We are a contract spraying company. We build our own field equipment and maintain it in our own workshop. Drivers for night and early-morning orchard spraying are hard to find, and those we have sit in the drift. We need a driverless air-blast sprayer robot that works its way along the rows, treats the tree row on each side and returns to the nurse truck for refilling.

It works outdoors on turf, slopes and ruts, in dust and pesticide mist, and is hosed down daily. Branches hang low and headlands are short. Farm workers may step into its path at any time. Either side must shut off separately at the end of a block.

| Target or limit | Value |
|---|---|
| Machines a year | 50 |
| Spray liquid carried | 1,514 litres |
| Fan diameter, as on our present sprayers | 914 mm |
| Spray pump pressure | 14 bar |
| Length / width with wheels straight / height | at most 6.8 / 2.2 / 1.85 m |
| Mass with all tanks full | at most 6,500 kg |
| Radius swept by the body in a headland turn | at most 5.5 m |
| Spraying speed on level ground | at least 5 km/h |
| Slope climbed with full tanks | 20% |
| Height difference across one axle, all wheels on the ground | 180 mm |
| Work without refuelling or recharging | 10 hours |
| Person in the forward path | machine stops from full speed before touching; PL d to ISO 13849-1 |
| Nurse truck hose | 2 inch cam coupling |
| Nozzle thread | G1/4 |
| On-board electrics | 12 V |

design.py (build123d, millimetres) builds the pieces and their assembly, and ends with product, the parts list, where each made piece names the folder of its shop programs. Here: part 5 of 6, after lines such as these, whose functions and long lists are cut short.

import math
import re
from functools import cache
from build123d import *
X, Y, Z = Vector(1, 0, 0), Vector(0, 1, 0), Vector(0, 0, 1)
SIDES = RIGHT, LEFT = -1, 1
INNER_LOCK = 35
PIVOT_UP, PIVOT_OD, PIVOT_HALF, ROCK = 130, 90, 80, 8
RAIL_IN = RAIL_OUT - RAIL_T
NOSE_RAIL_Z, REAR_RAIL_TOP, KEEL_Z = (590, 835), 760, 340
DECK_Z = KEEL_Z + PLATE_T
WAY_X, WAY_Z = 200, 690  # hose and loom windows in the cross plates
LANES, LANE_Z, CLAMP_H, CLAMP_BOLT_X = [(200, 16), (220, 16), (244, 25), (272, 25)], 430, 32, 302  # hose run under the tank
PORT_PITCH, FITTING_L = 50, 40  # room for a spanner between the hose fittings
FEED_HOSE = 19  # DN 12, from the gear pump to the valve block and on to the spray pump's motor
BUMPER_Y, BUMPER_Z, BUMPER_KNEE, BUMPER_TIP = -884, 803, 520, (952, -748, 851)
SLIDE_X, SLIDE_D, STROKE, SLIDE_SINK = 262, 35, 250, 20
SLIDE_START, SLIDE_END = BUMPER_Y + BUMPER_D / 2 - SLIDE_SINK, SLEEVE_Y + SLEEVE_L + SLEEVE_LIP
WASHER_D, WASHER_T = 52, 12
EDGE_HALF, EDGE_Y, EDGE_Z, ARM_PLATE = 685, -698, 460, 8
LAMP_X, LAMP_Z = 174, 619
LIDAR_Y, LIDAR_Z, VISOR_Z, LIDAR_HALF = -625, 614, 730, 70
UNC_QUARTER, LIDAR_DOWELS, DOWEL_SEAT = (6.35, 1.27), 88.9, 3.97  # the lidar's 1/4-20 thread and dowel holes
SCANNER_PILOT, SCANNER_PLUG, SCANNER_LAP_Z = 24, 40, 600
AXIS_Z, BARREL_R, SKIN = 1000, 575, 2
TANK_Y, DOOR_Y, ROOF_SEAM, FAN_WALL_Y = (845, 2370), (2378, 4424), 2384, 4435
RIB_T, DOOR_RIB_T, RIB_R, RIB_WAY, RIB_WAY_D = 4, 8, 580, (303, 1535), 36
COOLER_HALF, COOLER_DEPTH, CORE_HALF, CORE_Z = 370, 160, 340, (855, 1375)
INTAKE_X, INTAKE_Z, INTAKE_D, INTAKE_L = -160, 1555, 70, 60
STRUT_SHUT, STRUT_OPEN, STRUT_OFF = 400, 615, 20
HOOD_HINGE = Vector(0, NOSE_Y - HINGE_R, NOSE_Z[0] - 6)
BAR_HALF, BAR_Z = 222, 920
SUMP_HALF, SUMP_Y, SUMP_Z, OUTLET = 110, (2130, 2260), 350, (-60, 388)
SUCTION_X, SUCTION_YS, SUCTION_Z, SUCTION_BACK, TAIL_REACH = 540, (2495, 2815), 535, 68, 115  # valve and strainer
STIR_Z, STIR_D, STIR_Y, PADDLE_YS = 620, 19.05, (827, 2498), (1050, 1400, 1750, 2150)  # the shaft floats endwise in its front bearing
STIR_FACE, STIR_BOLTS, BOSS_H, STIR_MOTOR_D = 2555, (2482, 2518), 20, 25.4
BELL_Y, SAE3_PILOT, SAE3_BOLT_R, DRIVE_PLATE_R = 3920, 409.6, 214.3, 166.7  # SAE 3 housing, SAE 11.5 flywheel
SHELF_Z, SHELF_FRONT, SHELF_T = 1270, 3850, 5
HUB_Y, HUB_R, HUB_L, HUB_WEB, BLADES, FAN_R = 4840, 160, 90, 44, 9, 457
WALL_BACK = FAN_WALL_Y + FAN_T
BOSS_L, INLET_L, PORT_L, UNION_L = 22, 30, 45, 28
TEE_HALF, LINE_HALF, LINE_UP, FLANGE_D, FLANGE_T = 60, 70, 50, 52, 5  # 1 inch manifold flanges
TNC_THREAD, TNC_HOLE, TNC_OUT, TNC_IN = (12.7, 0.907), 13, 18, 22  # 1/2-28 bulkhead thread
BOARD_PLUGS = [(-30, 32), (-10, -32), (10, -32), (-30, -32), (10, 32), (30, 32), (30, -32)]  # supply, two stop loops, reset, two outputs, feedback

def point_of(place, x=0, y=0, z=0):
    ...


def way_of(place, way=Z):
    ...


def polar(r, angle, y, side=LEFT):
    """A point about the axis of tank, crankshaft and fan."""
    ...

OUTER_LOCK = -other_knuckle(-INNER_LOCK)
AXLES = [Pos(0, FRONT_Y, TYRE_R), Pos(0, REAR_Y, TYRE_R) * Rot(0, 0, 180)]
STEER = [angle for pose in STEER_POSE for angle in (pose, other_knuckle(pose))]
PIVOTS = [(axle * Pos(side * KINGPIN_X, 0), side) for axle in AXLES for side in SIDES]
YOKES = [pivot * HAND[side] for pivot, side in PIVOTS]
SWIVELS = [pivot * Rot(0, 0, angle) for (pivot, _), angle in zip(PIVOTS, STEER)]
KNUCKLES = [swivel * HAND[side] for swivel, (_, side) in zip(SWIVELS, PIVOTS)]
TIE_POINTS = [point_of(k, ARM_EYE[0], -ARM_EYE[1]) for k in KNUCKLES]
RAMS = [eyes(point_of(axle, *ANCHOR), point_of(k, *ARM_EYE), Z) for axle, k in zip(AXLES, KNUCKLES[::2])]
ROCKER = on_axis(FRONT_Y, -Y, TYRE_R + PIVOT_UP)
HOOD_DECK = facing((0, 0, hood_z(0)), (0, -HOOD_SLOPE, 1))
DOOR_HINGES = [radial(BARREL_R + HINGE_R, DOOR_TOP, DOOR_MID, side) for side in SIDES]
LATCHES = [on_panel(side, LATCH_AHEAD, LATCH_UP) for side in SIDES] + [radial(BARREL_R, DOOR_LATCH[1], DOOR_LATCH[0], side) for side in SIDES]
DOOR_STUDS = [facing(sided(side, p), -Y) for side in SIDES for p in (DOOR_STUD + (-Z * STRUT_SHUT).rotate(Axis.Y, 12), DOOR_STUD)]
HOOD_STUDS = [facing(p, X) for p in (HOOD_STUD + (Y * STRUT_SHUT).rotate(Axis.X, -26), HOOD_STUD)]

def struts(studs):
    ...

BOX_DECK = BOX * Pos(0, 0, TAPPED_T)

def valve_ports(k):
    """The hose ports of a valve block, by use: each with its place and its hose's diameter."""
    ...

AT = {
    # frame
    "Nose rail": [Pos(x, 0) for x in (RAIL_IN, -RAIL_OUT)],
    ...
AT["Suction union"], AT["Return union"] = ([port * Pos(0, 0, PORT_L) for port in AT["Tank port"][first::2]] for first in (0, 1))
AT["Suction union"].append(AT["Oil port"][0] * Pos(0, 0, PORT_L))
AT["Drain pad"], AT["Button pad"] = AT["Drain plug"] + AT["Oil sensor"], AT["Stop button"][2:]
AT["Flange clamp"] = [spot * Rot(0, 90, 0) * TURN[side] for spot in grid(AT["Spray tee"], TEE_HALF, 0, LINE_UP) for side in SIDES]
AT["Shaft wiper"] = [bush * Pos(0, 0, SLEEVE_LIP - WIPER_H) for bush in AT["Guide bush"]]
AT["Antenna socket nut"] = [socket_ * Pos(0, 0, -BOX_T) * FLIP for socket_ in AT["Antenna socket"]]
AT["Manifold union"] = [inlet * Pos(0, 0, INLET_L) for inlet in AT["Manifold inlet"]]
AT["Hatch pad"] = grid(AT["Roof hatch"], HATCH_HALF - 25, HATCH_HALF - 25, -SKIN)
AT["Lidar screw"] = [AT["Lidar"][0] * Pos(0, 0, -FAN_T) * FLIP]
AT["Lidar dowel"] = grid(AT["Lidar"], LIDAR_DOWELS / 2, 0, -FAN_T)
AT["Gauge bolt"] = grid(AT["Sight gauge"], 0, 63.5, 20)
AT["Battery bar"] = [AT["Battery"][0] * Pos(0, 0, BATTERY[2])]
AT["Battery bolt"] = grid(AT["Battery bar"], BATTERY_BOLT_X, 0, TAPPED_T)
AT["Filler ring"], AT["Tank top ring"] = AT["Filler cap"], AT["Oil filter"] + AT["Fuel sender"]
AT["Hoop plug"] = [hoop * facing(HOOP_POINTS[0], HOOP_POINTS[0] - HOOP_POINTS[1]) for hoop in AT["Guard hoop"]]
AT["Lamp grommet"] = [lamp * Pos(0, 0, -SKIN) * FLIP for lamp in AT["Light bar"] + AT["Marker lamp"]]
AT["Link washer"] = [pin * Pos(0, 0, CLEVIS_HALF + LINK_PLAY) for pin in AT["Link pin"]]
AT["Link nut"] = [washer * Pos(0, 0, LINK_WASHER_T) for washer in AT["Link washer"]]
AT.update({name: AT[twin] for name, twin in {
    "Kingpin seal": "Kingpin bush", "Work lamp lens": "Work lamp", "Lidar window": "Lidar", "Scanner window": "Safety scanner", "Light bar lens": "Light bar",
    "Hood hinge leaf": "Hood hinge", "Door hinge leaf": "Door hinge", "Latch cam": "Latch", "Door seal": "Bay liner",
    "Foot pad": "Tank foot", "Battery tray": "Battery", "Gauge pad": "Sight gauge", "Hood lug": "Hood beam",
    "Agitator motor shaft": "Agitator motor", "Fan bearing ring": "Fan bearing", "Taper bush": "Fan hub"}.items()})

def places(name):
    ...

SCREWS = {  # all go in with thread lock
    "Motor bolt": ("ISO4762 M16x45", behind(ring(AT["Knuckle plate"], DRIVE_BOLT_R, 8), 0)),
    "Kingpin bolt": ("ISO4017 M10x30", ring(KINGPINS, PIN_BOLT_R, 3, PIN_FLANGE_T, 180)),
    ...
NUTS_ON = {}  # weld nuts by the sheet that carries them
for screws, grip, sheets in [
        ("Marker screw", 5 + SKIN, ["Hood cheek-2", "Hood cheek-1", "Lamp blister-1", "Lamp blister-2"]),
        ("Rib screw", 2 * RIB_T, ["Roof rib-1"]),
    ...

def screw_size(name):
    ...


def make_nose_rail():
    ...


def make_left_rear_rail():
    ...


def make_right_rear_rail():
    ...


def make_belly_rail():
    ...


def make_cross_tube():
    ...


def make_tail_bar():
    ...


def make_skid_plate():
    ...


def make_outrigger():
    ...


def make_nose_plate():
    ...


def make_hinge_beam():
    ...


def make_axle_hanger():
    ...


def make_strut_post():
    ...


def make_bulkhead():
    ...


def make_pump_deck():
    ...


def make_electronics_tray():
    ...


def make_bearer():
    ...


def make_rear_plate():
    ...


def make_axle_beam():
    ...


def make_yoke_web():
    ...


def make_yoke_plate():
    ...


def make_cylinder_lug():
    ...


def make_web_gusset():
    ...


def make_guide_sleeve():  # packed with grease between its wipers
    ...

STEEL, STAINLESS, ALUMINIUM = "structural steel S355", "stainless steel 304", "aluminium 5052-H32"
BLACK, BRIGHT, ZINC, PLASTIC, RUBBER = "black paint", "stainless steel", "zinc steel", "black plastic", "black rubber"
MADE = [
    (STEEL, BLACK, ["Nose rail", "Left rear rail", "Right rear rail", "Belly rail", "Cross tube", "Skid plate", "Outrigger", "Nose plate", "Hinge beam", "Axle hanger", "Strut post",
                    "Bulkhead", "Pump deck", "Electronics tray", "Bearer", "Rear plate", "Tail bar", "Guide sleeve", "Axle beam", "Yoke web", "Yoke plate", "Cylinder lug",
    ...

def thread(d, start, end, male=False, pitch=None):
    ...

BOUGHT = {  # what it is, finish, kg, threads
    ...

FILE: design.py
    "Lidar screw": ("button head screw 1/4-20 x 3/8, thread lock", BRIGHT, 0.004, [thread(UNC_QUARTER[0], 0, -9.5, True, UNC_QUARTER[1])]),
    "Strut stud": ("shoulder stud 12 x 26, M8, thread lock", ZINC, 0.035, [thread(8, 0, -8, True)]),
}
CATALOGUE = {"Edge arm nut": "ISO7040 M12", "Link nut": "ISO7040 M20", "Jam nut": "ISO4035 M24x2", "Stop nut": "ISO4035 M16", "Keeper nut": "ISO7040 M8",
             "Cross nut": "ISO7040 M6", "Steering magnet": "MAGNET 10x3", "Lidar dowel": "ISO2338 4x8", **{name: size for name, (size, _) in SCREWS.items()}}

PIECES = {name: {"folder": name.lower().replace(" ", "_"), "material": material, "finish": finish} for material, finish, names in MADE for name in names}
PIECES.update({name: {"bought": what, "finish": finish, "grams": round(1000 * kg), **({"threads": rest[0]} if rest else {})} for name, (what, finish, kg, *rest) in BOUGHT.items()})
PIECES.update({name: {"bought": size} for name, size in CATALOGUE.items()})
for material, names in ((STAINLESS, ("Hood hinge", "Hood hinge leaf", "Door hinge", "Door hinge leaf")),
                        ("rubber EPDM", ("Hood seal", "Door seal", "Nose grommet", "Lamp grommet", "Rib grommet", "Locker grommet", "Baffle grommet")),
                        ("rubber NBR", ("Kingpin seal", "Shaft wiper")), ("rubber NR", ("Tyre",))):
    for name in names:
        PIECES[name]["material"] = material


def named(*items):
    """Copies by name: "Vane" is all of them, "Vane-2" one, ("Vane", 1, 3) those numbers."""
    found = []
    for item in items:
        if isinstance(item, tuple):
            found += [f"{item[0]}-{k}" for k in item[1:]]
        else:
            found += [item] if "-" in item else [f"{item}-{k + 1}" for k in range(len(places(item)))]
    return found


def share(k, of, *names):
    """The copies that belong to the k-th of several like assemblies."""
    return [copy for name in names for copies_ in [named(name)] for copy in copies_[k * len(copies_) // of:(k + 1) * len(copies_) // of]]


def place_of(copy):
    name, number = copy.split("-")
    return places(name)[int(number) - 1]


def rounded(vector):
    return [round(v, 5) + 0 for v in vector]


# ---------------------------------------------------------------- what moves

ENDS, CORNERS, HANDS = ("front", "rear"), ("front right", "front left", "rear left", "rear right"), ("right", "left")
AXLE_BODIES = ("front axle", "frame")

BODIES = {
    "frame": ["Belly rail-1"],
    "front axle": share(0, 2, "Axle beam", "Yoke web", "Yoke plate", "Cylinder lug", "Kingpin", "Kingpin bolt", "Stop nut", "Steering stop bolt",
                        "Steering angle sensor", "Sensor screw", "Web gusset")
    + named("Pivot saddle", "Pivot boss", "Pivot bush", ("Grease nipple", 1, 2, 3, 4, 9), "Rocking stop", "Link pin-5", "Link washer-5", "Link nut-5"),
    # the clutch is drawn engaged, so flywheel and fan turn as one body
    "fan": named("Flywheel", "Clutch rotor", "Drive plate bolt", "Flexible coupling", "Coupling set screw", "Key", "Fan shaft", "Fan bearing ring", "Bearing set screw",
                 "Fan hub", "Taper bush", "Taper bush bolt", "Fan blade", "Blade bolt", "End washer-3", "Shaft end bolt-3"),
    "agitator": named("Agitator shaft", "Left paddle", "Right paddle", "Paddle saddle", "Paddle screw", "Agitator coupling", "Cross bolt", "Cross nut", "Agitator motor shaft"),
    "bumper": named("Bumper bar", "Bumper plug", "Bumper shaft", "Bumper lug", ("End washer", 1, 2), ("Shaft end bolt", 1, 2), "Return strut rod", ("Strut stud", 2, 4)),
    "hood": named("Hood", "Hood cheek", "Side panel", "Handle", "Pod face", "Pod bezel", "Pod cap", "Hood beam", "Hood lug", "Hood gusset", "Nose bar", "Hood hinge leaf",
                  *NUTS_ON["Hood cheek-1"], *NUTS_ON["Hood cheek-2"], "Light bar", "Light bar lens", "Light bar screw",
                  "Side camera", "Front camera", "Camera screw", "Bezel screw", "Strut stud-6", ("Lamp grommet", 1, 2, 3))
    + share(0, 2, "Marker lamp", "Marker screw", "Latch", "Latch screw"),
}
JOINTS, LOOPS, DRIVES = [], [], []


def joint(name, kind, on, moves, at, axis, span=None, **words):
    JOINTS.append({"name": name, "type": kind, "on": on, "moves": moves, "at": rounded(at), "axis": rounded(axis), **({"range": [round(v, 1) for v in span]} if span else {}), **words})


def loop(a, b, at, axis):
    LOOPS.append({"between": [a, b], "at": rounded(at), "axis": rounded(axis)})


def opening(hinge, studs):
    """The angle at which a cover's gas strut is fully out."""
    pin = way_of(studs[0])
    a, b = ((stud.position - hinge).cross(pin).length for stud in studs)
    shut, wide = (math.acos((a * a + b * b - length ** 2) / (2 * a * b)) for length in (STRUT_SHUT, STRUT_OPEN))
    return math.floor(10 * math.degrees(wide - shut)) / 10


def arms_of(k):
    """Every knuckle has a clevis for the tie rod, and one of each axle another for the cylinder."""
    return ("Steering arm", 2 * k + 1, 2 * k + 2, *[k + 9, k + 10] * (k % 2 == 0))


def telescope(name, on, to, ends, tube, piston):
    """A cylinder or gas strut, pinned to two bodies."""
    BODIES[name], BODIES[name + " rod"] = [tube], [piston]
    joint(name + " swing", "hinge", on, name, ends[0].position, way_of(ends[0], X))
    joint(name + " stroke", "slide", name, name + " rod", ends[0].position, way_of(ends[0]))
    loop(name + " rod", to, ends[1].position, way_of(ends[0], X))


joint("axle rocking", "hinge", "frame", "front axle", ROCKER.position, Y, (-ROCK, ROCK), holds_by="load")
for k, corner in enumerate(CORNERS):
    end, steered = k // 2, k % 2 == 0
    pins = (k + 1, k + 6) if steered else (k + 1,)
    BODIES[corner + " knuckle"] = share(k, 4, "Knuckle plate", "Knuckle ear", "Kingpin bush", "Kingpin seal", "Wheel motor", "Motor bolt") + named(
        ("Link pin", *pins), ("Link washer", *pins), ("Link nut", *pins), arms_of(k), *[("Steering magnet", 1 + end)] * (not steered))
    BODIES[corner + " wheel"] = share(k, 4, "Wheel hub", "Rim", "Tyre", "Wheel nut")
    joint(ENDS[end] + " steering" if steered else corner + " kingpin", "hinge", AXLE_BODIES[end], corner + " knuckle", KNUCKLES[k].position, Z,
          (-INNER_LOCK - STEER[k], OUTER_LOCK - STEER[k]) if steered else None)
    joint(corner + " wheel", "hinge", corner + " knuckle", corner + " wheel", AT["Tyre"][k].position, way_of(AT["Tyre"][k]))
    DRIVES.append({"joint": corner + " wheel", "by": share(k, 4, "Wheel motor", "Wheel hub"), "rated": 2800, "peak": 3500, "speed": 210, "brake": True})
for k, end in enumerate(ENDS):
    near, far = (corner + " knuckle" for corner in CORNERS[2 * k:2 * k + 2])
    BODIES[end + " tie rod"] = share(k, 2, "Tie rod", "Rod end", "Jam nut")
    joint(end + " tie rod swing", "hinge", near, end + " tie rod", TIE_POINTS[2 * k], Z)
    loop(end + " tie rod", far, TIE_POINTS[2 * k + 1], Z)
    telescope(end + " cylinder", AXLE_BODIES[k], near, RAMS[k], *share(k, 2, "Steering cylinder", "Steering piston rod"))
    # the brake is the cylinder's load-holding valve
    DRIVES.append({"joint": end + " steering", "by": share(k, 2, "Steering cylinder", "Steering piston rod"), "rated": 4500, "peak": 6000, "speed": 20, "brake": True})
joint("fan", "hinge", "frame", "fan", (0, HUB_Y, AXIS_Z), Y)
joint("agitator", "hinge", "frame", "agitator", (0, TANK_Y[1], STIR_Z), Y)
DRIVES.append({"joint": "fan", "by": named("Engine", "Flywheel"), "rated": 490, "peak": 600, "speed": 13200})
DRIVES.append({"joint": "agitator", "by": named("Agitator motor", "Agitator motor shaft"), "rated": 50, "peak": 90, "speed": 720})
# The safety scanner stops the machine from full speed before the bar touches; the bar and the contact edge back it up at creeping speed.
# The gas struts hold no setting between the ends: they push the bar back out to its stop
joint("bumper", "slide", "frame", "bumper", (0, BUMPER_Y, BUMPER_Z), Y, (0, STROKE), holds_by=["Return gas strut-1", "Return strut rod-1"])
LATCH_NAMES = [f"{hand} {cover} latch" for cover in ("hood", "door") for hand in HANDS]
joint("hood", "hinge", "frame", "hood", HOOD_HINGE, X, (0, opening(HOOD_HINGE, HOOD_STUDS)), after=dict.fromkeys(LATCH_NAMES[:2], 90), holds_by=named("Hood gas strut", "Hood strut rod"))
telescope("hood strut", "frame", "hood", struts(HOOD_STUDS)[0], *named("Hood gas strut", "Hood strut rod"))
for k, (hand, side) in enumerate(zip(HANDS, SIDES)):
    strut = share(k, 2, "Door gas strut", "Door strut rod")
    BODIES[hand + " door"] = named(hand.title() + " door", ("Strut stud", 8 + 2 * k)) + share(k, 2, "Door rib", "Door tube", "Door hinge leaf") + share(2 + k, 4, "Latch", "Latch screw")
    joint(hand + " door", "hinge", "frame", hand + " door", DOOR_HINGES[k].position, -Y * side, (0, opening(DOOR_HINGES[0].position, DOOR_STUDS[:2])),
          after={LATCH_NAMES[2 + k]: 90}, holds_by=strut)
    telescope(hand + " door strut", "frame", hand + " door", struts(DOOR_STUDS)[k], *strut)
for k, (name, cover) in enumerate(zip(LATCH_NAMES, ("hood", "hood", "right door", "left door"))):
    BODIES[name] = share(k, 4, "Latch cam")
    joint(name, "hinge", cover, name, LATCHES[k].position, -way_of(LATCHES[k]), (0, 90), holds_by=share(k, 4, "Latch", "Latch cam"))


def joined(how, many, hosts):
    """Each of many is joined to its host, in order."""
    many, hosts = named(many), named(hosts)
    return [[copy, hosts[k * len(hosts) // len(many)], how] for k, copy in enumerate(many)]


def welded(hosts, *items):
    return [join for item in items for join in joined("weld", item, hosts)]


def bridged(hosts, *items):
    """Each item is welded to every host."""
    return [[copy, host, "weld"] for copy in named(*items) for host in named(*hosts)]


REAR_RAILS = ["Right rear rail", "Left rear rail"]
TANK_SEATS = ["Filler ring", "Tank top ring", "Guard pad"]
JOINS = [  # MIG on steel, TIG on stainless and aluminium
    *bridged(["Belly rail"], "Cross tube", "Bulkhead"), *welded("Belly rail", "Nose rail"), *welded(("Belly rail", 2, 1), "Outrigger"), *welded("Skid plate", "Cross tube"),
    *welded("Belly rail-1", "Left rear rail", "Suction bracket"), *welded("Belly rail-2", "Right rear rail"),
    *bridged(["Nose rail"], "Bulkhead", "Nose plate", "Axle hanger", "Electronics tray"), *welded("Nose plate", "Hinge beam", "Guide sleeve", "Scanner bracket"), *welded("Axle hanger-1", "Strut post"),
    *bridged(REAR_RAILS, "Pump deck", "Bearer", "Rear plate", "Tail bar", "Axle beam-2"), *welded("Rear plate", "Guard hoop"),
    *welded("Right rear rail", "Guard hoop-1"), *welded("Left rear rail", "Guard hoop-2"),
    # bored plates and sleeves are welded on a mandrel through their bores; clevises are reamed in line after welding
    *welded("Axle beam", "Yoke web", "Cylinder lug", "Web gusset"), *welded("Yoke web", "Yoke plate", "Web gusset"),
    *welded("Axle beam-1", "Rocking stop"), *welded(("Nose rail", 2, 1), "Sleeve stay"), *welded("Sleeve stay", "Guide sleeve"), *bridged(["Axle beam-1", "Pivot boss"], "Pivot saddle"),
    *welded("Knuckle plate", "Knuckle ear"), *welded(("Knuckle plate", 1, 2, 3, 4, 1, 3), "Steering arm"),
    *joined("press", "Kingpin bush", "Knuckle ear"), *joined("press", "Pivot bush", "Pivot boss"), *joined("press", "Guide bush", "Guide sleeve"),
    *joined("press", "Shaft wiper", "Guide bush"), *welded("Cooler baffle", "Intake spigot"), *joined("glue", "Baffle seal", "Cooler baffle"), *joined("press", "Baffle grommet", "Cooler baffle"),
    *joined("press", "Bumper plug", "Bumper bar"), *joined("press", "Nose grommet", "Nose plate"), *joined("press", "Locker grommet", "Locker rear"),
    *joined("press", "Lamp grommet-1", "Hood"), *joined("press", ("Lamp grommet", 3, 2), "Hood cheek"), *joined("press", ("Lamp grommet", 4, 5), "Lamp blister"),
    *joined("press", "Rib grommet", ("Roof rib", 1, 2)), *joined("press", "Hoop plug", "Guard hoop"), *joined("glue", "Steering magnet", ("Knuckle ear", 3, 7)),
    *welded("Bumper bar", "Bumper shaft", "Bumper lug"), *welded("Edge carrier", "Edge arm"), *welded("Lidar shelf", "Lidar bracket", "Lidar prow"),
    *joined("press", "Lidar dowel", "Lidar shelf"),
    *welded("Tank shell", "Tank head front", "Tank head rear", "Baffle", "Tank neck", "Tank band", "Roof rail"), *welded("Tank neck", "Neck flange"),
    *welded("Tank band", "Tank leg"), *welded("Tank leg", "Tank foot"),
    *welded("Tank head front", ("Head stiffener", 1, 2)), *welded("Tank head rear", ("Head stiffener", 3, 4)),
    *bridged(["Tank shell", "Sump trough"], "Sump front", "Sump rear"), *welded("Tank shell", "Sump trough"), *welded("Sump rear", "Tank port-1", "Sump pad"),
    *welded("Tank head rear", ("Tank port", 2, 3), "Agitator boss-2", "Agitator bracket"), *welded("Tank head front", "Agitator boss-1"),
    *welded("Fuel tank wrap", "Fuel tank back", ("Tank pad", 5, 6, 7, 8), "Guard stay-2", ("Side baffle", 1, 2)), *bridged(["Fuel tank wrap", "Fuel tank back"], ("Tank end", 1, 2)),
    *welded("Oil tank wrap", "Oil tank back", ("Tank pad", 1, 2), "Guard stay-1", "Side baffle-3"), *welded("Gauge end", "Gauge pad"),
    *bridged(["Oil tank wrap", "Oil tank back"], "Outlet end", "Gauge end"), *welded("Outlet end", "Oil port"),
    *welded("Oil tank wrap", "Drain pad-1"), *welded("Gauge end", "Drain pad-3"), *welded("Fuel tank wrap", "Drain pad-2", "Button pad"), *welded("Tank end-2", "Urea tank pad"),
    *welded("Oil tank wrap", *share(0, 2, *TANK_SEATS)), *welded("Fuel tank wrap", *share(1, 2, *TANK_SEATS)),
    *welded("Locker wrap", "Battery tray", "Locker front", "Locker rear", ("Tank pad", 3, 4)),
    *joined("glue", "Fuel tank skin", "Fuel tank wrap"), *joined("glue", "Oil tank skin", "Oil tank wrap"),  # elastic panel adhesive
    *welded("Fan wall", "Deflector", "Manifold", "Outlet blank"), *[join for k in range(2, 7) for join in welded(("Vane", k, k + 6), "Guard wire")],
    *bridged(["Deflector", "Fan drum"], "Vane"), *welded("Deflector", "Bearing disc"), *bridged(["Fan grille", "Grille cap"], "Grille rib"),
    *welded("Fan drum", "Outlet lip", "Inlet lip", "Drum cradle"), *welded("Manifold", "Manifold cap", "Manifold inlet", "Nozzle boss"),
    *bridged(["Box tub", "Box rim"], "Box end"), *welded("Box tub", "Box rim"),
    *welded("Hood cheek", "Side panel"), *welded("Hood", "Hood cheek", "Pod face", "Hood beam", "Hood hinge leaf"), *welded("Side panel", "Handle"), *welded("Pod face", "Pod cap"), *welded("Apron", "Hood hinge"),
    *welded("Hood", "Nose bar"), *bridged(["Hood", "Hood beam", "Nose bar"], "Hood gusset"),
    *welded("Front roof", ("Roof rib", 1, 2), "Hatch pad"), *welded("Rear roof", ("Roof rib", 3, 4), "Lamp blister", "Door hinge"),
    *welded("Right door", ("Door rib", 1, 2, 3), "Door hinge leaf-1"), *welded("Left door", ("Door rib", 4, 5, 6), "Door hinge leaf-2"),
    *welded(("Door rib", 1, 2, 4, 5), "Door tube"), *welded(("Door rib", 2, 3, 5, 6), "Door tube"), *welded("Hood beam", "Hood lug"),
    *welded("Right skirt", "Skirt stay-2"), *welded("Left skirt", "Skirt stay-1"), *welded("Bay shelf", "Shelf gusset"),
    *[[host, nut, "weld"] for host, nuts in NUTS_ON.items() for nut in nuts],
    *joined("glue", "Light bar lens", "Light bar"), *joined("glue", "Door seal", "Bay liner"), *joined("glue", "Box gasket", "Box rim"),
    *joined("clamp", "Hood seal-1", "Right skirt"), *joined("clamp", "Hood seal-2", "Left skirt"),
    *joined("clamp", "Flange clamp", "Spray tee"), *joined("clamp", "Flange clamp", "Section valve"),
]


# ---------------------------------------------------------------- order of assembly

def put(way, *items, travel=1500):
    """One step for each item, all from the same side."""
    return [{"put": [item] if item[0] == "@" else named(item), "from": rounded(way), "travel": travel} for item in items]


def fit(*items, way=Z, travel=60):
    """Each copy comes along an axis of its own."""
    steps = []
    for item in items:
        sides = {}
        for copy in named(item):
            sides.setdefault(tuple(rounded(way_of(place_of(copy), way))), []).append(copy)
        name = copy.split("-")[0]
        steps += [{"put": copies_, "from": list(side), "travel": screw_size(name)[1] + 3 if name in SCREWS else travel} for side, copies_ in sides.items()]
    return steps


def singly(*items, **words):
    return fit(*named(*items), **words)


def nuts_on(*sheets):
    return fit(*[nut for sheet in named(*sheets) for nut in NUTS_ON[sheet]], travel=8)


def unit(*items, way=Z, travel=60):
    """The parts of one bought unit go in together."""
    return [{"put": named(*items), "from": rounded(way_of(place_of(named(*items)[0]), way)), "travel": travel}]


def lead_unit(copies_, *moves):
    return [{"put": copies_, "path": [rounded(move) for move in moves]}]


def lead(item, *moves):
    return lead_unit([item] if item[0] == "@" else named(item), *moves)


def group(name, first, *steps):
    return [{"group": name, "steps": [{"put": named(first)}] + [step for some in steps for step in some]}]


def part_of(k, of, name):
    count = len(places(name)) // of
    return (name, *range(k * count + 1, (k + 1) * count + 1))


def axle_steps(k):
    return fit(part_of(k, 2, "Yoke web"), part_of(k, 2, "Yoke plate"), way=X) + fit(part_of(k, 2, "Cylinder lug"), way=Y) + fit(part_of(k, 2, "Web gusset"), travel=150)


def knuckle_steps(k):
    def own(name):
        return part_of(k, 4, name)
    return (group(CORNERS[k] + " knuckle", own("Knuckle plate"), fit(own("Knuckle ear"), arms_of(k), way=-X), fit(own("Kingpin bush"), own("Kingpin seal")),
                  fit(("Steering magnet", 1 + k // 2), way=-Z) if k % 2 else [], unit(own("Wheel motor"), own("Wheel hub"), travel=260), fit(own("Motor bolt")))
            + put(way_of(YOKES[k], X), f"@{CORNERS[k]} knuckle", travel=300))


def steering_steps(k):
    inboard = way_of(AXLES[k], Y) * 90
    return (group(ENDS[k] + " tie rod", ("Tie rod", k + 1), fit(part_of(k, 2, "Jam nut")), fit(part_of(k, 2, "Rod end"), way=-Z))
            + lead(f"@{ENDS[k]} tie rod", -inboard, -Z * 300) + lead_unit(share(k, 2, "Steering cylinder", "Steering piston rod"), inboard, -Z * 300))


# Each gas strut is pinned on at its free length, with its door or the hood raised; the steps are given with the cover shut
def door_steps(k):
    door = HANDS[k].title() + " door"
    from_below = -Y * 100, -Z * 450, X * SIDES[k] * 900
    return (group(door, door, put(-X * SIDES[k], part_of(k, 2, "Door rib"), part_of(k, 2, "Door tube"), travel=300),
                  unit(("Door hinge", k + 1), ("Door hinge leaf", k + 1)), latch_steps(3 + k))
            + put(way_of(DOOR_HINGES[k]), "@" + door) + lead_unit(share(k, 2, "Door gas strut", "Door strut rod"), *from_below)
            + lead(("Strut stud", 7 + 2 * k, 8 + 2 * k), *from_below))


def latch_steps(*numbers):  # the spindle comes in the housing and only the cam is screwed on from behind
    return [step for k in numbers for step in fit(("Latch", k)) + fit(("Latch cam", k), way=-Z, travel=40) + fit(("Latch screw", 2 * k - 1, 2 * k))]


def paddle_steps(k, *way_out):
    paddle = ("Right paddle" if k % 2 else "Left paddle", k // 2 + 1)
    return [step for item in (part_of(k, 4, "Paddle saddle"), paddle, part_of(k, 4, "Paddle screw")) for step in lead(item, Z * 150, *way_out)]

def each(steps, count):
    return [step for k in range(count) for step in steps(k)]


ORDER = [
    # frame
    {"put": ["Belly rail-1"]}, *put(-X, "Cross tube", "Nose rail-1", "Left rear rail", "Bulkhead", "Nose plate", "Axle hanger", "Electronics tray", "Pump deck", "Bearer",
                                    "Nose rail-2", "Right rear rail", "Belly rail-2"),
    *put(-Z, "Skid plate", "Scanner bracket", travel=200), *fit("Outrigger", "Suction bracket", way=X), *put(Z, "Strut post", "Sleeve stay", "Rear plate"), *put(Y, "Tail bar"),
    *fit("Guard hoop", way=X, travel=300), *fit("Hoop plug", travel=30),
    *put(-Y, "Hinge beam", "Guide sleeve"), *group("rear axle", "Axle beam-2", axle_steps(1)), *put(-Z, "@rear axle", travel=250), *fit("Guide bush", "Shaft wiper", ("Grease nipple", 10, 11)),
    # axles
    *group("front axle", "Axle beam-1", axle_steps(0), put(Z, "Rocking stop", "Pivot saddle", "Pivot boss"), fit("Pivot bush", "Grease nipple-9")), *put(-Z, "@front axle", travel=250),
    *fit("Pivot pin", "Pivot bolt", travel=240), *fit("Stop nut", "Steering stop bolt", "Steering angle sensor", "Sensor screw"), *each(knuckle_steps, 4),
    *fit("Kingpin", "Kingpin bolt", ("Grease nipple", *range(1, 9))), *each(steering_steps, 2), *singly("Link pin", way=-Z, travel=110),
    *fit("Link washer", "Link nut", travel=40),
    # valves and spray line
    *lead("Front valve block", -X * 60, -Z * 500), *lead("Valve block", -X * 30, -Y * 420, Z * 500),
    *lead(part_of(0, 2, "Valve block bolt"), -X * 200, -Z * 600), *lead(part_of(1, 2, "Valve block bolt"), -X * 220, -Y * 420, Z * 500),
    *lead("Spray pump", Z * 12, -Y * 300, Z * 800), *lead(("Spray pump bolt", 1, 2), Z * 25, -Y * 100, Z * 800), *lead(("Spray pump bolt", 3, 4), Z * 800),
    *fit("Tank valve", "Strainer", way=X, travel=300), *fit("Strainer bolt", "Pressure regulator", "Flowmeter", "Section valve"), *fit("Spray tee", travel=160),
    *fit("Flange clamp", way=Y, travel=120), *singly("Spray line bolt"),
    *fit("Rear module", "Rear module screw", "Rubber mount", "Front engine mount", "Rear engine mount", "Engine shim", "Hose clamp", "Hose clamp screw"),
    # fan head
    *each(lambda k: group(HANDS[k] + " manifold", ("Manifold", k + 1), fit(("Manifold cap", k + 1), ("Manifold inlet", k + 1), part_of(k, 2, "Nozzle boss"))), 2),
    *group("fan head", "Fan wall", put(Y, "Deflector", "Bearing disc", "Vane"), fit("Guard wire", way=X, travel=600),
           put(Y, "@right manifold", "@left manifold", "Outlet blank", "Fan drum", "Outlet lip", "Inlet lip"), put(-Z, "Drum cradle"), nuts_on("Inlet lip")),
    *put(Z, "@fan head"), *[step for bolt in named("Fan wall bolt") for step in lead(bolt, Y * 55, (place_of(bolt).position - polar(0, 0, WALL_BACK)) / 20, X * math.copysign(800, place_of(bolt).position.X))],
    *singly("Cradle bolt"), *fit("Nozzle", travel=10), *fit("Manifold union", travel=20), *unit("Fan bearing-1", "Fan bearing ring-1", way=Y, travel=800),
    *put(Y, "Fan shaft"), *unit("Fan bearing-2", "Fan bearing ring-2", travel=600), *fit("Bearing bolt"), *lead("Bearing set screw-1", X * 1200), *lead("Bearing set screw-2", X * 30, Y * 600), *fit("Key-2", "Key-3"),
    *group("fan rotor", "Fan hub", fit("Fan blade", "Blade bolt")), *put(Y, "@fan rotor", "Taper bush", "End washer-3"), *fit("Shaft end bolt-3", "Taper bush bolt"),
    *group("grille", "Fan grille", put(Y, "Grille rib", "Grille cap")), *put(Z, "@grille"), *fit("Grille screw"),
    # engine
    {"group": "power unit", "steps": [{"put": named("Engine", "Flywheel")}, *unit("Clutch case", "Clutch rotor"), *fit("Bell bolt"), *put(Y, "Drive plate bolt"),
                                      *fit("Travel pump", "Travel pump bolt", "Auxiliary pump", "Auxiliary pump bolt", "Key-1"), *put(Y, "Flexible coupling")]},
    *lead("@power unit", -Y * 67, Z * 900), *fit("Coupling set screw"), *lead("Cooler pack", -Y * 100, Z * 900), *singly("Mount bolt"),
    *group("baffle", "Cooler baffle", put(Y, "Intake spigot", "Baffle seal"), fit("Baffle grommet")), *put(Z, "@baffle"), *fit("Baffle screw"),
    *group("shelf", "Bay shelf", put(-Z, "Shelf gusset"), nuts_on("Bay shelf")), *put(Z, "@shelf"), *lead("Shelf bolt", -Y * 90, -Z * 65, X * 1200),
    *put(Z, "Exhaust unit", "Air cleaner"), *fit("Shelf unit bolt", "Stop button-1", ("Stop button screw", 1, 2), "Door switch", "Door switch screw"),
    # spray tank
    *group("front head", "Tank head front", put(Y, ("Head stiffener", 1, 2))), *group("rear head", "Tank head rear", put(-Y, ("Head stiffener", 3, 4))),
    # the middle paddles go on at the bench, and the end ones through the shell's open ends before the heads are welded on
    *group("agitator", "Agitator shaft", paddle_steps(1), paddle_steps(2)),
    *group("spray tank", "Tank shell", put(Z, "Tank neck", "Neck flange", "Roof rail"), put(-Z, "Tank band", "Tank leg", "Tank foot", "Sump trough", "Sump front", "Sump rear"),
           put(-Y, "Baffle-1"), put(Y, "@agitator", "Baffle-2", travel=1800), paddle_steps(0, -Y * 400), paddle_steps(3, Y * 500),
           put(-Y, "@front head", "Agitator boss-1"), put(Y, "@rear head", "Tank port", "Sump pad", "Agitator boss-2", "Agitator bracket"), fit("Agitator bearing"),
           put(Y, "Gland body", *named("Packing ring"), "Gland lock nut", "Packing nut", "Agitator coupling"), unit("Agitator motor", "Agitator motor shaft"),
           fit("Agitator motor bolt", "Cross bolt", "Cross nut", "Drain cock", "Level sensor", ("Suction union", 1, 2), "Return union", "Tank lid", "Lid screw")),
    *put(Z, "Foot pad", "Foot spacer", "@spray tank"), *singly("Tank bolt"),
    # side tanks and locker
    *group("fuel tank", "Fuel tank wrap", put(-X, ("Side baffle", 1, 2), "Fuel tank back"), put(-Y, "Tank end-1"), put(Y, "Tank end-2", "Urea tank pad"),
           put(-Z, ("Tank pad", 5, 6, 7, 8), "Drain pad-2"), put(Z, "Guard stay-2", "Button pad", *share(1, 2, *TANK_SEATS)), nuts_on("Guard stay-2"),
           put(Z, "Fuel sender", "Filler cap-2"), put(X, "Fuel tank skin"), fit(("Tank top screw", 3, 4), ("Filler screw", 4, 5, 6)),
           fit("Drain plug-2", "Urea tank", "Urea tank bolt", "Stop button-3", ("Stop button screw", 3, 4))),
    *group("oil tank", "Oil tank wrap", put(-Y, "Gauge end", "Drain pad-3"), put(X, "Gauge pad", "Side baffle-3", "Oil tank back"), put(Y, "Outlet end", "Oil port"),
           put(-Z, ("Tank pad", 1, 2), "Drain pad-1"), put(Z, "Guard stay-1", *share(0, 2, *TANK_SEATS)), nuts_on("Guard stay-1"),
           put(Z, "Oil filter", "Filler cap-1"), put(-X, "Oil tank skin"), fit(("Tank top screw", 1, 2), ("Filler screw", 1, 2, 3), "Sight gauge", "Gauge bolt"),
           fit("Drain plug-1", "Oil sensor", "Suction union-3")),
    *group("locker front", "Locker front", nuts_on("Locker front")), *group("locker rear", "Locker rear", nuts_on("Locker rear")),
    *group("locker", "Locker wrap", put(-X, "Battery tray"), put(-Y, "@locker front"), put(Y, "@locker rear"), put(-Z, ("Tank pad", 3, 4)), nuts_on("Locker wrap"),
           lead("Battery", Z * 15, -X * 400), put(-X, "Battery bar"), lead("Battery bolt", Z * 280, -X * 400), lead("Isolator", -Y * 90, -X * 400),
           fit("Isolator screw", "Fuse box", "Fuse box screw", "Locker grommet", "Stop button-2", "Fill panel", "Locker unit screw"),
           put(Y, "Fill bracket"), fit("Fill bracket screw", "Fill valve", "Fill valve screw")),
    *put(X, "@fuel tank"), *put(-X, "@oil tank", "@locker"), *put(-Z, "Side tank bolt", travel=100), *put(Z, "Right filter guard", "Left filter guard"), *fit("Guard screw", "Guard foot screw"),
    *put(-X, "Locker cover"), *fit("Locker front screw", "Locker rear screw"),
    # electronics
    *fit("Box damper"),
    *group("electronics box", "Box tub", fit("Box end", "Box rim"), put(Z, "Box deck"), fit("Loom socket", "Socket screw", "Box vent", "Antenna socket", "Antenna socket nut"),
           put(Z, "Autonomy computer", "Machine controller", "Radio", "Converter", "Safety controller", "Boost converter", "Slope sensor", "Standoff", "Stop relay board"), fit("Module screw", "Safety module screw", "Board screw")),
    *put(Z, "@electronics box"), *fit("Damper screw", "Box gasket", "Lid spacer", "Box lid", "Box lid screw"),
    # nose
    *[step for k, side in enumerate(SIDES) for name in ("Bumper switch", "Switch screw") for step in lead(part_of(k, 2, name), -X * side * 120, Z * 500)],
    *fit("Nose grommet"), *each(lambda k: unit(("Work lamp", k + 1), ("Work lamp lens", k + 1)), 2), *fit("Lamp screw"),
    *group("lidar mount", "Lidar bracket", put(-Z, "Lidar shelf", "Lidar prow", "Lidar dowel")), *put(-Y, "@lidar mount"), *fit("Lidar bracket screw"),
    *lead_unit(named("Lidar", "Lidar window"), Z * 8, -Y * 200), *fit("Lidar screw"),
    *unit("Safety scanner", "Scanner window"), *fit("Scanner screw"),
    *group("lower bumper", "Edge carrier", put(Y, "Edge arm"), fit("Contact edge", "Edge screw")), *put(-Y, "@lower bumper"), *fit("Edge arm bolt"),
    *fit("Edge arm nut", "Horn", "Horn screw", "Earth bolt", travel=30),
    *group("right skirt", "Right skirt", put(X, "Skirt stay-2")), *group("left skirt", "Left skirt", put(-X, "Skirt stay-1")),
    *put(-X, "@right skirt"), *put(X, "@left skirt"),
    *each(lambda k: lead(("Skirt screw", 2 * k + 1), -Y * 50, -Z * 120, X * SIDES[k] * 800), 2), *lead(("Skirt screw", 2, 4), -Y * 40, Z * 1000),
    *fit("Keeper nut", travel=40), *fit("Hood seal", way=Y),
    # roof, doors and hood
    *group("front roof", "Front roof", put(-Z, ("Roof rib", 1, 2), "Hatch pad"), nuts_on("Roof rib-1"), singly("Rib grommet"),
           fit("Satellite antenna-1", "Cellular antenna", "Radio antenna", ("Antenna screw", 1, 2, 5, 6), "Stub screw")),
    *put(Z, "@front roof"), *fit("Roof screw", "Roof hatch", "Hatch screw"),
    *each(lambda k: group(HANDS[k] + " blister", ("Lamp blister", k + 1), nuts_on(("Lamp blister", k + 1)), fit(("Lamp grommet", k + 4), travel=20)), 2),
    *group("rear roof", "Rear roof", put(-Z, ("Roof rib", 3, 4)), nuts_on("Roof rib-4"), put(-X, "@right blister"), put(X, "@left blister"),
           fit("Satellite antenna-2", ("Antenna screw", 3, 4), ("Marker lamp", 3, 4), part_of(1, 2, "Marker screw"))),
    *put(Z, "@rear roof"), *lead("Rib screw", Y * 30, -Z * 250, X * 1200), *fit("Wall screw"),
    *each(door_steps, 2),
    *each(lambda k: group(HANDS[k] + " liner", ("Bay liner", k + 1), fit(("Door seal", k + 1), way=X)) + lead(f"@{HANDS[k]} liner", -Z * 40, X * SIDES[k] * 900), 2),
    *fit("Liner screw"),
    *group("hood", "Hood", put(-Z, "Hood beam", "Hood lug"), put(-way_of(HOOD_DECK), "Hood gusset"), put(-Z, "Nose bar"),
           put(X, "Hood cheek-1", "Side panel-1", "Handle-1"), put(-X, "Hood cheek-2", "Side panel-2", "Handle-2"), put(Z, "Pod face", "Pod cap"),
           nuts_on("Hood cheek"), unit("Hood hinge", "Hood hinge leaf"), put(-Z, "Apron"), put(-Y, "Pod bezel"), singly("Side camera", "Front camera", way=-Z, travel=25), fit("Camera screw", "Bezel screw"),
           unit("Light bar", "Light bar lens"), fit(("Lamp grommet", 1, 2, 3), "Light bar screw", ("Marker lamp", 1, 2), part_of(0, 2, "Marker screw")), latch_steps(1, 2),
           unit("Hood gas strut", "Hood strut rod", way=X, travel=30), fit("Strut stud-6", travel=36)),
    *put(Z, "@hood"), *fit("Apron screw", "Keeper bolt"), *lead("Strut stud-5", X * 50, -Y * 250, -Z * 700),
    # bumper and wheels
    *group("bumper", "Bumper bar", put(Y, "Bumper shaft", "Bumper lug"), fit("Bumper plug")), *put(-Y, "@bumper"),
    *[step for name in ("End washer", "Shaft end bolt") for k, side in enumerate(SIDES) for step in lead((name, k + 1), Y * 45, -X * side * 80, -Y * 250, -Z * 700)],
    *each(lambda k: unit(("Return gas strut", k + 1), ("Return strut rod", k + 1), way=X, travel=150), 2), *fit(("Strut stud", 1, 2, 3, 4)),
    *each(lambda k: unit(("Rim", k + 1), ("Tyre", k + 1), travel=400), 4), *fit("Wheel nut", travel=200),
]



def line(d, finish, *points):
    """A cable or hose through corner points, bent at four diameters. A point is on the frame, or (body, point)."""
    marks = [(p[0], Vector(p[1])) if isinstance(p, tuple) and isinstance(p[0], str) else ("frame", Vector(p)) for p in points]
    legs = [b[1] - a[1] for a, b in zip(marks, marks[1:])]
    through = [(*marks[0], legs[0])]
    for k, ((body, corner), before, after) in enumerate(zip(marks[1:], legs, legs[1:])):
        setback = min(4 * d * math.tan(math.radians(before.get_angle(after)) / 2) + 2,
                      before.length * (0.48 if k else 0.95), after.length * (0.48 if k < len(legs) - 2 else 0.95))
        through += [(body, corner - before.normalized() * setback, before), (body, corner + after.normalized() * setback, after)]
    through.append((*marks[-1], legs[-1]))
    return {"d": d, "finish": finish, "through": [[body, [round(v, 1) for v in p], rounded(way.normalized())] for body, p, way in through]}


def port(copy, x=0, y=0, z=0):
    return point_of(place_of(named(copy)[0]), x, y, z)


def socket(number, x, z=0):
    """A pin of one of the box's connectors, and a point straight out from it."""
    return [port(("Loom socket", number), z=out) + Vector(x, 0, z) for out in (28, 95)]


def from_valve(k, use, n=0, more=0):
    """The end of a hose fitting on a valve block, and a point straight out from it."""
    spot, d = valve_ports(k)[use][n]
    return [point_of(spot, z=FITTING_L + out) for out in (0, 3.25 * d + more)]


def through_baffle(number, x=0, z=0, reach=50):
    """Rearward through a grommet of the cooler's baffle."""
    return [port(("Baffle grommet", number), x, z, out) for out in (reach, -reach)]


RED, SPRAY_HOSE = "#7a2a2a rubber", "#3b3b3b rubber"


def wheel_lines(k):
    """Two pressure hoses, the sleeved drain and brake line, and the encoder lead of one wheel drive."""
    end, side = k // 2, PIVOTS[k][1]
    knuckle, axle, inboard, hand = CORNERS[k] + " knuckle", AXLE_BODIES[end], 1 - 2 * end, side * (1 - 2 * end)
    axle_y = AXLES[end].position.Y

    def swivel(x, y, z):
        return knuckle, point_of(SWIVELS[k], side * x, y, z)
    lines = []
    for n, (x, y) in enumerate(((-16, 205), (-42, 180))):
        lines.append(line(19, RUBBER, swivel(x, 54, 30), swivel(x, y + 10, 58), (axle, (hand * 400, axle_y + y * inboard, 512)), (axle, (hand * 260, axle_y + y * inboard, 512)),
                          *from_valve(end, "wheel", n + 2 * (hand > 0))[::-1]))
    if end == 0:
        lines.append(line(16, RED, swivel(-15, -54, 30), swivel(-15, -130, 50), swivel(-45, -130, 300), (axle, (hand * 400, axle_y, 790)),
                          (axle, (hand * 385, axle_y + 150, 720)), (hand * 385, axle_y + 170, 578), (hand * 240, axle_y + 170, 578),
                          *from_valve(end, "brake", hand > 0, 55)[::-1]))
        home = [(hand * WAY_X, -130, 540), (hand * WAY_X, -130, WAY_Z), (hand * WAY_X, 70, WAY_Z), (hand * 160, 70, 860), *socket(1 + (hand > 0), hand * 40, -12)[::-1]]
    else:
        lines.append(line(16, RED, swivel(-15, -54, 30), swivel(-15, -130, 50), swivel(-45, -130, 250), (hand * 400, axle_y, 735), (hand * 385, axle_y - 150, 680),
                          (hand * 385, axle_y - 270, 505), (hand * 225, axle_y - 270, 505), *from_valve(end, "brake", hand > 0, 55)[::-1]))
        home = [(hand * 200, axle_y + 140, 515), (-150, axle_y + 140 + 20 * hand, 615), port("Rear module", 10 + 20 * hand, -35, 55)]
    return lines + [line(6, RUBBER, swivel(-42, -54, 30), swivel(-42, -130, 58), (axle, (hand * 380, axle_y - 140 * inboard, 515)), *home)]


def steering_hoses(k):
    return [line(12, RUBBER, *[(ENDS[k] + " cylinder", point_of(RAMS[k][0], 0, y, along)) for y in (85, 150)], *from_valve(k, "steering", n)[::-1]) for n, along in enumerate((150, 190))]


def lane_hose(n):
    """From the front valve block to the rear one, under the tank."""
    (x, d), (front, rear) = LANES[n], (from_valve(k, "lane", n)[0] for k in range(2))
    return [line(d, RUBBER, front, (x, front.Y, LANE_Z), (x, rear.Y, LANE_Z), rear)]


def hood_lead(lane, *ends):
    """From the box past the hood's hinge to a lamp or camera."""
    return line(6, RUBBER, *socket(1, lane + 120, 12), (lane, -470, 880), ("hood", (lane, -510, 935)), *[("hood", p) for p in ends])


def antenna_lead(antenna, side, k):
    foot, x, z, jack = port(antenna), side * RIB_WAY[0] + 8 * (k - 1), RIB_WAY[1], ("Antenna socket", k + (1 if side == RIGHT else 4))
    return line(5, RUBBER, port(jack, z=TNC_OUT), port(jack, z=60), (x - side * 40, 780, z - 100), (x, 800, z), (x, foot.Y, z), (foot.X, foot.Y, 1595), foot)


def from_module(x, y):
    return [port("Rear module", x, y, z) for z in (55, 110)]


CABLES = [
    # oil: closed travel loop at 350 bar, auxiliary circuit at 160 bar; the crimped fittings are drawn on the valve blocks only
    *each(wheel_lines, 4), *each(steering_hoses, 2),
    line(25, RUBBER, *from_valve(1, "loop", 0, 40), (-10, 3270, 620), (130, 3530, 695), (280, 3750, 820), (305, 3795, 915), port("Travel pump", -45, -68, 150)),
    line(25, RUBBER, *from_valve(1, "loop", 1), (15, 3265, 630), (200, 3575, 740), (285, 3700, 860), (305, 3725, 915), port("Travel pump", -45, -68, 220)),
    line(25, RUBBER, *from_valve(1, "loop", 2, 40), (35, 3255, 645), (195, 3510, 735), (255, 3590, 810), (305, 3655, 905), port("Travel pump", -45, -68, 290)),
    line(25, RUBBER, *from_valve(1, "loop", 3), (40, 3230, 680), (195, 3405, 715), (280, 3540, 825), (305, 3585, 915), port("Travel pump", -45, -68, 360)),
    *each(lane_hose, len(LANES)),
    # suction from the bottom of the oil tank: 73 L/min at 1.1 m/s in a 38 bore
    line(50, RUBBER, port("Suction union-3", z=UNION_L), (-510, 1865, 450), (-525, 2135, 560), (-530, 2490, 775), *through_baffle(1, reach=110), (-400, 3235, 1050),
         (-350, 3610, 1060), port("Auxiliary pump", z=230)),
    # the travel pump's case drain and the valve block's return pass the cooler and the filter
    line(25, RUBBER, port("Travel pump", 30, 68, 380), (380, 3565, 1225), (380, 3480, 1270), (360, 3235, 1120), (320, 3070, 1030), (320, 2990, 1030)),
    line(25, RUBBER, from_valve(1, "cooler")[0], (-120, 2975, 675), (-120, 2970, 824)),
    line(32, RUBBER, port("Cooler pack", -305, -COOLER_DEPTH / 2, 200), (-305, 2720, 1010), (-495, 2485, 925), (-585, 2385, 900), (-630, 2285, 1055),
         (-625, 1700, 1014), (-700, 1400, 1038), port("Oil filter", 0, 56, 38)),
    # charge oil, auxiliary supply, spray pump, agitator and clutch
    line(16, RUBBER, port("Auxiliary pump", 0, -42, 190), (-350, 3755, 955), (-265, 3685, 840), (-135, 3585, 720), (70, 3470, 685), (150, 3445, 740),
         (290, 3435, 960), (350, 3435, 1060), port("Travel pump", z=420)),
    line(FEED_HOSE, RUBBER, port("Auxiliary pump", 0, -42, 60), (-350, 3885, 955), (-270, 3795, 830), (-140, 3625, 650), (-65, 3130, 625), *from_valve(1, "supply", more=100)[::-1]),
    *[line(FEED_HOSE, RUBBER, *from_valve(1, "spray", n, -40), (45, 2950 + 25 * n, 570), (-50 - y, 2950 + 25 * n, SUCTION_Z),
           port("Spray pump", 57.5, y, SUCTION_Z - DECK_Z)) for n, y in enumerate((105, 150))],
    line(12, RUBBER, *from_valve(1, "agitator", 0), (60, 2835, 665), (20, 2660, 745), (14, 2625, 720), port("Agitator motor", 14, -50, 70)),
    line(12, RUBBER, *from_valve(1, "agitator", 1, 30), (25, 2850, 700), (-15, 2650, 745), (-14, 2600, 725), port("Agitator motor", -14, -50, 45)),
    line(10, RUBBER, *from_valve(1, "clutch"), (45, 3365, 720), (25, 3905, 695), (20, 4060, 700), (20, 4060, 876)),
    # fuel, urea, air, exhaust and coolant
    *[line(10, RUBBER, port("Fuel sender", x, 50, 28), (x + 700, 1400, 1020), (x + 630, 1700, 1002), (x + 630, 2250, 1002), (x + 600, 2345, 1002),
           (x + 590, 2370, 880), (x + 440, 2480, 900), *through_baffle(3, x, 20), (x + 440, 3390 + x, 980), (165, 3390 + x, 1000)) for x in (-15, 15)],
    line(8, RUBBER, port("Urea tank", 60, -115, 170), (575, 2482, 815), *through_baffle(3, 15, -10), (475, 3290, 1015), (380, 3935, 1295), (355, 4040, 1340),
         (310, 4200, 1410), port("Exhaust unit", 120, 80, 140)),
    line(INTAKE_D, RUBBER, port("Intake spigot", z=INTAKE_L), port("Air cleaner", 0, 60, INTAKE_Z - SHELF_Z)),
    line(70, RUBBER, port("Air cleaner", 0, -200, 115), (-165, 3860, 1390), (-275, 3080, 1480), (275, 3080, 1480), (225, 3420, 1345)),
    line(50, RUBBER, (245, 3480, 1273), (320, 3480, 1100), (320, 2990, 1150)),
    line(50, RUBBER, (-320, 2990, 1220), (-320, 3420, 1290), (-125, 3420, 1330)),
    line(70, BRIGHT, (225, BELL_Y - 300, 1340), (225, 3690, 1340), (190, 3800, 1380), (190, 3870, 1380)),
    *[line(32, RUBBER, (x, 2990, z), (x, 3260, z), (inner, 3260, z)) for x, inner, z in ((-270, -125, 1350), (320, 165, 925))],
    # spray liquid
    line(50, SPRAY_HOSE, port("Suction union-1", z=UNION_L), (OUTLET[0], SUCTION_YS[0], OUTLET[1]), (230, SUCTION_YS[0], SUCTION_Z), port("Tank valve", -TAIL_REACH)),
    line(50, SPRAY_HOSE, port("Tank valve", TAIL_REACH), port("Tank valve", TAIL_REACH + 162), port("Strainer", TAIL_REACH + 162), port("Strainer", TAIL_REACH)),
    line(50, SPRAY_HOSE, port("Strainer", -TAIL_REACH), port("Spray pump", 0, -150, SUCTION_Z - DECK_Z)),
    line(50, SPRAY_HOSE, port("Fill valve", z=130), (-560, 2470, 530), (-590, 2910, 380), (-420, 2910, 772), port("Suction union-2", z=UNION_L)),
    line(32, SPRAY_HOSE, port("Spray pump", 0, 40, SUCTION_Z - DECK_Z + 94), (LINE_UP - RAIL_IN, SUCTION_YS[1], 630), port("Pressure regulator", -LINE_HALF, 0, LINE_UP)),
    line(32, SPRAY_HOSE, port("Pressure regulator", -48, 20, 120), (-180, 3005, 650), (-190, 2785, 665), (-200, 2510, 660), port("Return union", z=UNION_L)),
    line(32, SPRAY_HOSE, port("Pressure regulator", LINE_HALF, 0, LINE_UP), port("Flowmeter", -LINE_HALF, 0, LINE_UP)),
    line(25, SPRAY_HOSE, port("Flowmeter", LINE_HALF, 0, LINE_UP), (-250, 3540, 630), (-100, 3640, 560), (0, 4150, 620), port("Spray tee", z=100)),
    *[line(19, SPRAY_HOSE, port(("Section valve", k + 1), side * LINE_HALF, 0, LINE_UP), (side * 275, 4365, 640), (side * 250, 4300, 470), (side * 22, 4290, 440),
           *[port(("Manifold union", k + 1), z=UNION_L + out) for out in (74, 0)]) for k, side in enumerate(SIDES)],
    # battery and starter: 70 mm2; alternator, fuse box and earth strap: 35 mm2
    line(14, "red rubber", port("Battery", 0, -125, 238), (-720, 1860, 905), (-786, 2100, 905), port("Isolator", -16, 0, 50)),
    line(10, "red rubber", port("Isolator", 14, 14, 50), (-756, 2110, 935), (-625, 2110, 935), port("Fuse box", 30, -56, 32)),
    line(14, "red rubber", port("Isolator", 14, -14, 50), (-756, 2160, 891), (-700, 2160, 770), (-645, 2250, 778), (-640, 2420, 778), (-470, 2510, 890), *through_baffle(2, 12, 12),
         (-420, 3400, 940), (-225, 3420, 940), (-225, 3520, 940)),
    line(10, RUBBER, port("Battery", 0, 125, 238), (-700, 2110, 690), (-625, 2110, 690), port("Fuse box", 30, 56, 32)),
    line(10, RUBBER, (-150, 3720, 851), (-150, 3720, 805), (-150, 3820, 805), (-150, 3820, REAR_RAIL_TOP)),
    line(14, RUBBER, port("Battery", 0, 125, 238), (-720, 2110, 790), (-672, 2220, 790), (-672, 2440, 790), (-565, 2585, 845), *through_baffle(2, 8, -18),
         (-255, 3340, 900), (-165, 3340, 900)),
    line(10, "red rubber", (-235, 3520, 965), (-235, 3440, 965), (-265, 3400, 1170), (-265, 3320, 1170)),
    # supply and CAN loom between locker, electronics box and rear module
    line(12, RUBBER, port("Fuse box", 90, 0, 50), (-643, 2450, 800), (-260, 2480, 790), (-272, 2560, 600), (-272, 2560, LANE_Z), (-272, 775, LANE_Z),
         (-150, 775, 780), *socket(4, -30, -10)[::-1]),
    line(16, RUBBER, *socket(4, 10, -10), (-110, 775, 780), (-220, 765, 560), (-220, 750, LANE_Z), (-220, 3205, LANE_Z), (-155, 3410, 540), (-130, 3630, 615),
         port("Rear module", -70, -35, 55)),
    # rear module
    line(10, RUBBER, *from_module(-70, 35), (-200, 3500, 780), (-290, 3500, 900), (-290, 3560, 1150), (-200, 3560, 1150)),
    line(6, RUBBER, *from_module(-45, 35), (-165, 3655, 715), (105, 3685, 715), (335, 3745, 875), (470, 3790, 995), (495, 3800, 1025), (490, 3805, 1060),
         port("Travel pump", 100, 0, 140)),
    line(8, RUBBER, *from_module(-20, 35), (-105, 3450, 690), (15, 3130, 695), (135, 2815, 695), (195, 2785, 655), port("Valve block", -155, -30, 105)),
    line(6, RUBBER, *from_module(-45, 10), (-110, 3560, 670), (-90, 3120, 630), port("Pressure regulator", z=160)),
    line(6, RUBBER, *from_module(-70, 10), (-150, 3540, 660), (-140, 3400, 630), port("Flowmeter", z=110)),
    line(6, RUBBER, *from_module(20, 35), (-40, 4080, 700), (-40, 4080, 881)),
    *[line(6, RUBBER, *from_module(45 + 25 * k, 10), (-40, 4100, 660), (side * 20, 4290, 730), (side * 130, 4290, 730), port(("Section valve", k + 1),
           0, 40, 125)) for k, side in enumerate(SIDES)],
    line(6, RUBBER, *from_module(70, -35), (-270, 4100, 440), (-280, 4400, 370), (-280, 5050, 370), (-480, 5050, 370), (-480, 5070, 530), port("Stop button", 0, -30, 30)),
    line(6, RUBBER, *from_module(-35, -35), (-200, 3720, 520), (-490, 3720, 520), (-490, 3680, 556), (-490, 3622, 556)),
    *[line(5, RUBBER, *from_module(-70 + 12 * k, -10), (-215 - 8 * k, 3480, 780), (-450, 3300, 870 + 8 * k),
           *through_baffle(2, -22, 8 * k, 35)[::-1], (-490 + 8 * k, 2795, 1045), (-385 + 8 * k, 2795, 1380),
           *[port(("Lamp blister", k + 1), z=z) for z in (-70, 10)], port(("Marker lamp", k + 3))) for k in range(2)],
    line(5, RUBBER, *from_module(-20, 10), (-110, 3390, 715), (-40, 2985, 695), (-10, 2720, 640), (-10, STIR_FACE + 140, 640)),
    line(5, RUBBER, *from_module(0, 35), (130, 3405, 715), (285, 3240, 790), (320, 3190, 815), *through_baffle(3, -22)[::-1], (510, 2540, 920), (560, 2440, 920),
         (585, 2385, 935), (615, 2280, 1015), (605, 2200, 1002), (605, 1700, 1002), (665, 1400, 1020), port("Fuel sender", -35, 46, 28)),
    line(5, RUBBER, *from_module(-45, -15), (-140, 3430, 560), (-130, 3290, 505), (-140, 2785, 415), (-20, 2550, 390), (75, 2360, 372), port("Level sensor", z=60)),
    line(6, RUBBER, *from_module(0, 10), (-115, 3430, 695), (-15, 2760, 700), (450, 2570, 875), (555, 2520, 915), (625, 2475, 945), (770, 2340, 1015),
         (800, 2300, 1030), port("Stop button-3", 0, 30, 30)),
    *[line(5, RUBBER, *from_module(45 + 25 * k, 35), (-190, 3900, 710), (side * 200, 4150, 760), (side * 300, 4260, 880), port(("Door switch", k + 1), z=110),
           port(("Door switch", k + 1), z=30)) for k, side in enumerate(SIDES)],
    # engine controller to urea tank and exhaust unit
    line(8, RUBBER, (-200, 3420, 1100), (-255, 3420, 1100), (-260, 3270, 1055), (-155, 3270, 810), (180, 3245, 840), (320, 3150, 880),
         *through_baffle(3, -5, -20)[::-1], (580, 2442, 815), port("Urea tank", 60, -115, 130)),
    line(8, RUBBER, (-200, 3600, 1200), (-275, 3600, 1200), (-205, 3725, 1285), (-70, 3775, 1350), (80, 3820, 1410), port("Exhaust unit", -60, -250, 140)),
    # stop button and fill panel on the locker
    line(6, RUBBER, port("Stop button-2", 0, 30, 40), (-665, 2340, 855), (-660, 2320, 830), (-625, 2195, 825), port("Fuse box", 90, -25, 32)),
    line(6, RUBBER, port("Fill panel", -38, 0, 20), (-835, 2320, 835), (-790, 2320, 815), (-695, 2315, 805), (-640, 2255, 810), (-612, 2200, 810), port("Fuse box", 90, -10, 19)),
    # nose
    line(8, RUBBER, *socket(3, -30, -10), (155, 780, 680), port("Front valve block", -135, 30, 124)),
    line(5, RUBBER, *socket(4, -40, 12), (-320, 820, 855), (-365, 825, 845), (-590, 825, 815), (-618, 830, 814), port("Oil sensor", z=30)),
    line(5, RUBBER, *socket(2, 40, 12), (305, -365, 860), (320, -420, 855), (325, -430, 855), port("Horn", 62, -20, 25)),
    line(6, RUBBER, *socket(2, 25, -12), (150, 60, 860), (WAY_X - 15, 60, WAY_Z), (WAY_X - 15, -100, WAY_Z), (WAY_X, -100, 556), ("front axle", (490, -70, 556)),
         ("front axle", (490, 18, 556))),
    line(8, RUBBER, *socket(2, -40, -12), (0, -100, 820), (0, -380, LIDAR_Z + 35), port("Lidar", 0, 50.5, 35)),
    line(7, RUBBER, *socket(1, 40, -12), (-60, -100, 810), *[port("Safety scanner", z=-SCANNER_PLUG - out) for out in (50, 0)]),
    *[line(6, RUBBER, *socket(1 + k, side * 10, -12), (side * 180, -100, 810), (side * LAMP_X, -400, LAMP_Z), port(("Work lamp", k + 1))) for k, side in enumerate(SIDES)],
    *[line(5, RUBBER, *socket(1 + k, side * 40, 0), (side * 200, -100, 800), (side * 200, SLIDE_END + WASHER_T / 2, 755), port(("Bumper switch", k + 1),
           z=50)) for k, side in enumerate(SIDES)],
    line(5, RUBBER, *socket(1, 20, -12), (-100, -100, 810), (-100, -440, 530), (-100, -730, 530), (-100, -730, EDGE_Z + 36)),
    # hood
    hood_lead(-80, (0, -545, BAR_Z), port("Light bar")),
    *[hood_lead(-160 + 70 * k, (side * 200, 450, 1330), port(("Marker lamp", k + 1), z=-70), port(("Marker lamp", k + 1))) for k, side in enumerate(SIDES)],
    *[hood_lead(-145 + 10 * k, port(camera, z=-60) - Z * 130, port(camera, z=-60), port(camera, z=-24)) for k, camera in enumerate(named("Side camera", "Front camera"))],
    # antennas
    *[antenna_lead(antenna, RIGHT, k) for k, antenna in enumerate(named("Radio antenna", "Cellular antenna"))],
    *[antenna_lead(antenna, LEFT, k) for k, antenna in enumerate(named("Satellite antenna"))],
    # inside the electronics box
    *[line(5, RUBBER, *[point_of(BOX_DECK, *p) for p in way]) for way in (
        [(-90, 184, 75), (-90, 155, 75), (40, 155, 75), (40, 45, 25), (100, 45, 25), (100, 17, 25)], [(73, -15, 25), (17, -15, 25)], [(73, -105, 22), (17, -105, 22)],
        [(125, -47, 22), (125, -70, 22)], [(-75, 15, 25), (-75, 45, 25)], [(-140, 184, 80), (-140, 120, 80), (-140, 120, 48)],
        [(-120, -184, 70), (-120, -165, 70), (-120, -145, 40), (-120, -125, 40)], [(90, -184, 80), (90, -155, 80), (40, -100, 90), (-20, 80, 90), (-20, 80, 48)],
        # safety controller: 12 V to its converter, 24 V, slope sensor, scanner and right encoder, steering sensor and left encoder, both stop loops
        [(140, -15, 40), (140, -15, 65), (140, -161, 65), (140, -161, 25)], [(98, -161, 16), (51, -161, 16)], [(-115, -153, 15), (-61, -153, 15)], [(-90, -184, 70), (-90, -154, 70), (-61, -154, 70)],
        *[[(x, -184, z), (x, -154, z), (51, -154, z)] for x, z in ((90, 52), (110, 60), (125, 68))])],
    *[line(5, RUBBER, *[point_of(BOX_DECK, *p) for p in way], *[port("Stop relay board", *plug, z) for z in (55, 14)]) for plug, way in zip(BOARD_PLUGS, (
        [(-110, 184, 85), (-110, 160, 85)], [(28, -132, 70), (28, -80, 70)], [(42, -132, 70), (42, -90, 70)], [(-125, 184, 65), (-125, 140, 65)],
        [(135, 184, 65)], [(150, 184, 65)], [(-5, 115, 48), (-5, 115, 95), (120, 80, 95)]))],
    *[line(5, RUBBER, port(jack, z=-TNC_IN), port(jack, z=-60), point_of(BOX_DECK, x, y, high), point_of(BOX_DECK, x, y, top)) for jack, (x, y, top, high) in zip(
        named("Antenna socket"), ((160, -105, 36, 105), (150, -125, 36, 105), (90, -125, 36, 105), (-22, -20, 70, 130), (-22, -50, 70, 138)))],
]


def copies(piece, name):
    return [place * piece for place in places(name)]


if __name__ == "__main__":
    assembly = Compound(children=[
        *copies(make_nose_rail(), "Nose rail"),  # Nose rail
        *copies(make_left_rear_rail(), "Left rear rail"),  # Left rear rail
        *copies(make_right_rear_rail(), "Right rear rail"),  # Right rear rail
        *copies(make_belly_rail(), "Belly rail"),  # Belly rail
        *copies(make_cross_tube(), "Cross tube"),  # Cross tube
        *copies(make_skid_plate(), "Skid plate"),  # Skid plate
        *copies(make_outrigger(), "Outrigger"),  # Outrigger
        *copies(make_nose_plate(), "Nose plate"),  # Nose plate
        *copies(make_hinge_beam(), "Hinge beam"),  # Hinge beam
        *copies(make_axle_hanger(), "Axle hanger"),  # Axle hanger
        *copies(make_strut_post(), "Strut post"),  # Strut post
        *copies(make_bulkhead(), "Bulkhead"),  # Bulkhead
        *copies(make_pump_deck(), "Pump deck"),  # Pump deck
        *copies(make_electronics_tray(), "Electronics tray"),  # Electronics tray
        *copies(make_bearer(), "Bearer"),  # Bearer
        *copies(make_rear_plate(), "Rear plate"),  # Rear plate
        *copies(make_tail_bar(), "Tail bar"),  # Tail bar
        *copies(make_guide_sleeve(), "Guide sleeve"),  # Guide sleeve
        *copies(make_axle_beam(), "Axle beam"),  # Axle beam
        *copies(make_yoke_web(), "Yoke web"),  # Yoke web
        *copies(make_yoke_plate(), "Yoke plate"),  # Yoke plate
        *copies(make_cylinder_lug(), "Cylinder lug"),  # Cylinder lug
        *copies(make_web_gusset(), "Web gusset"),  # Web gusset
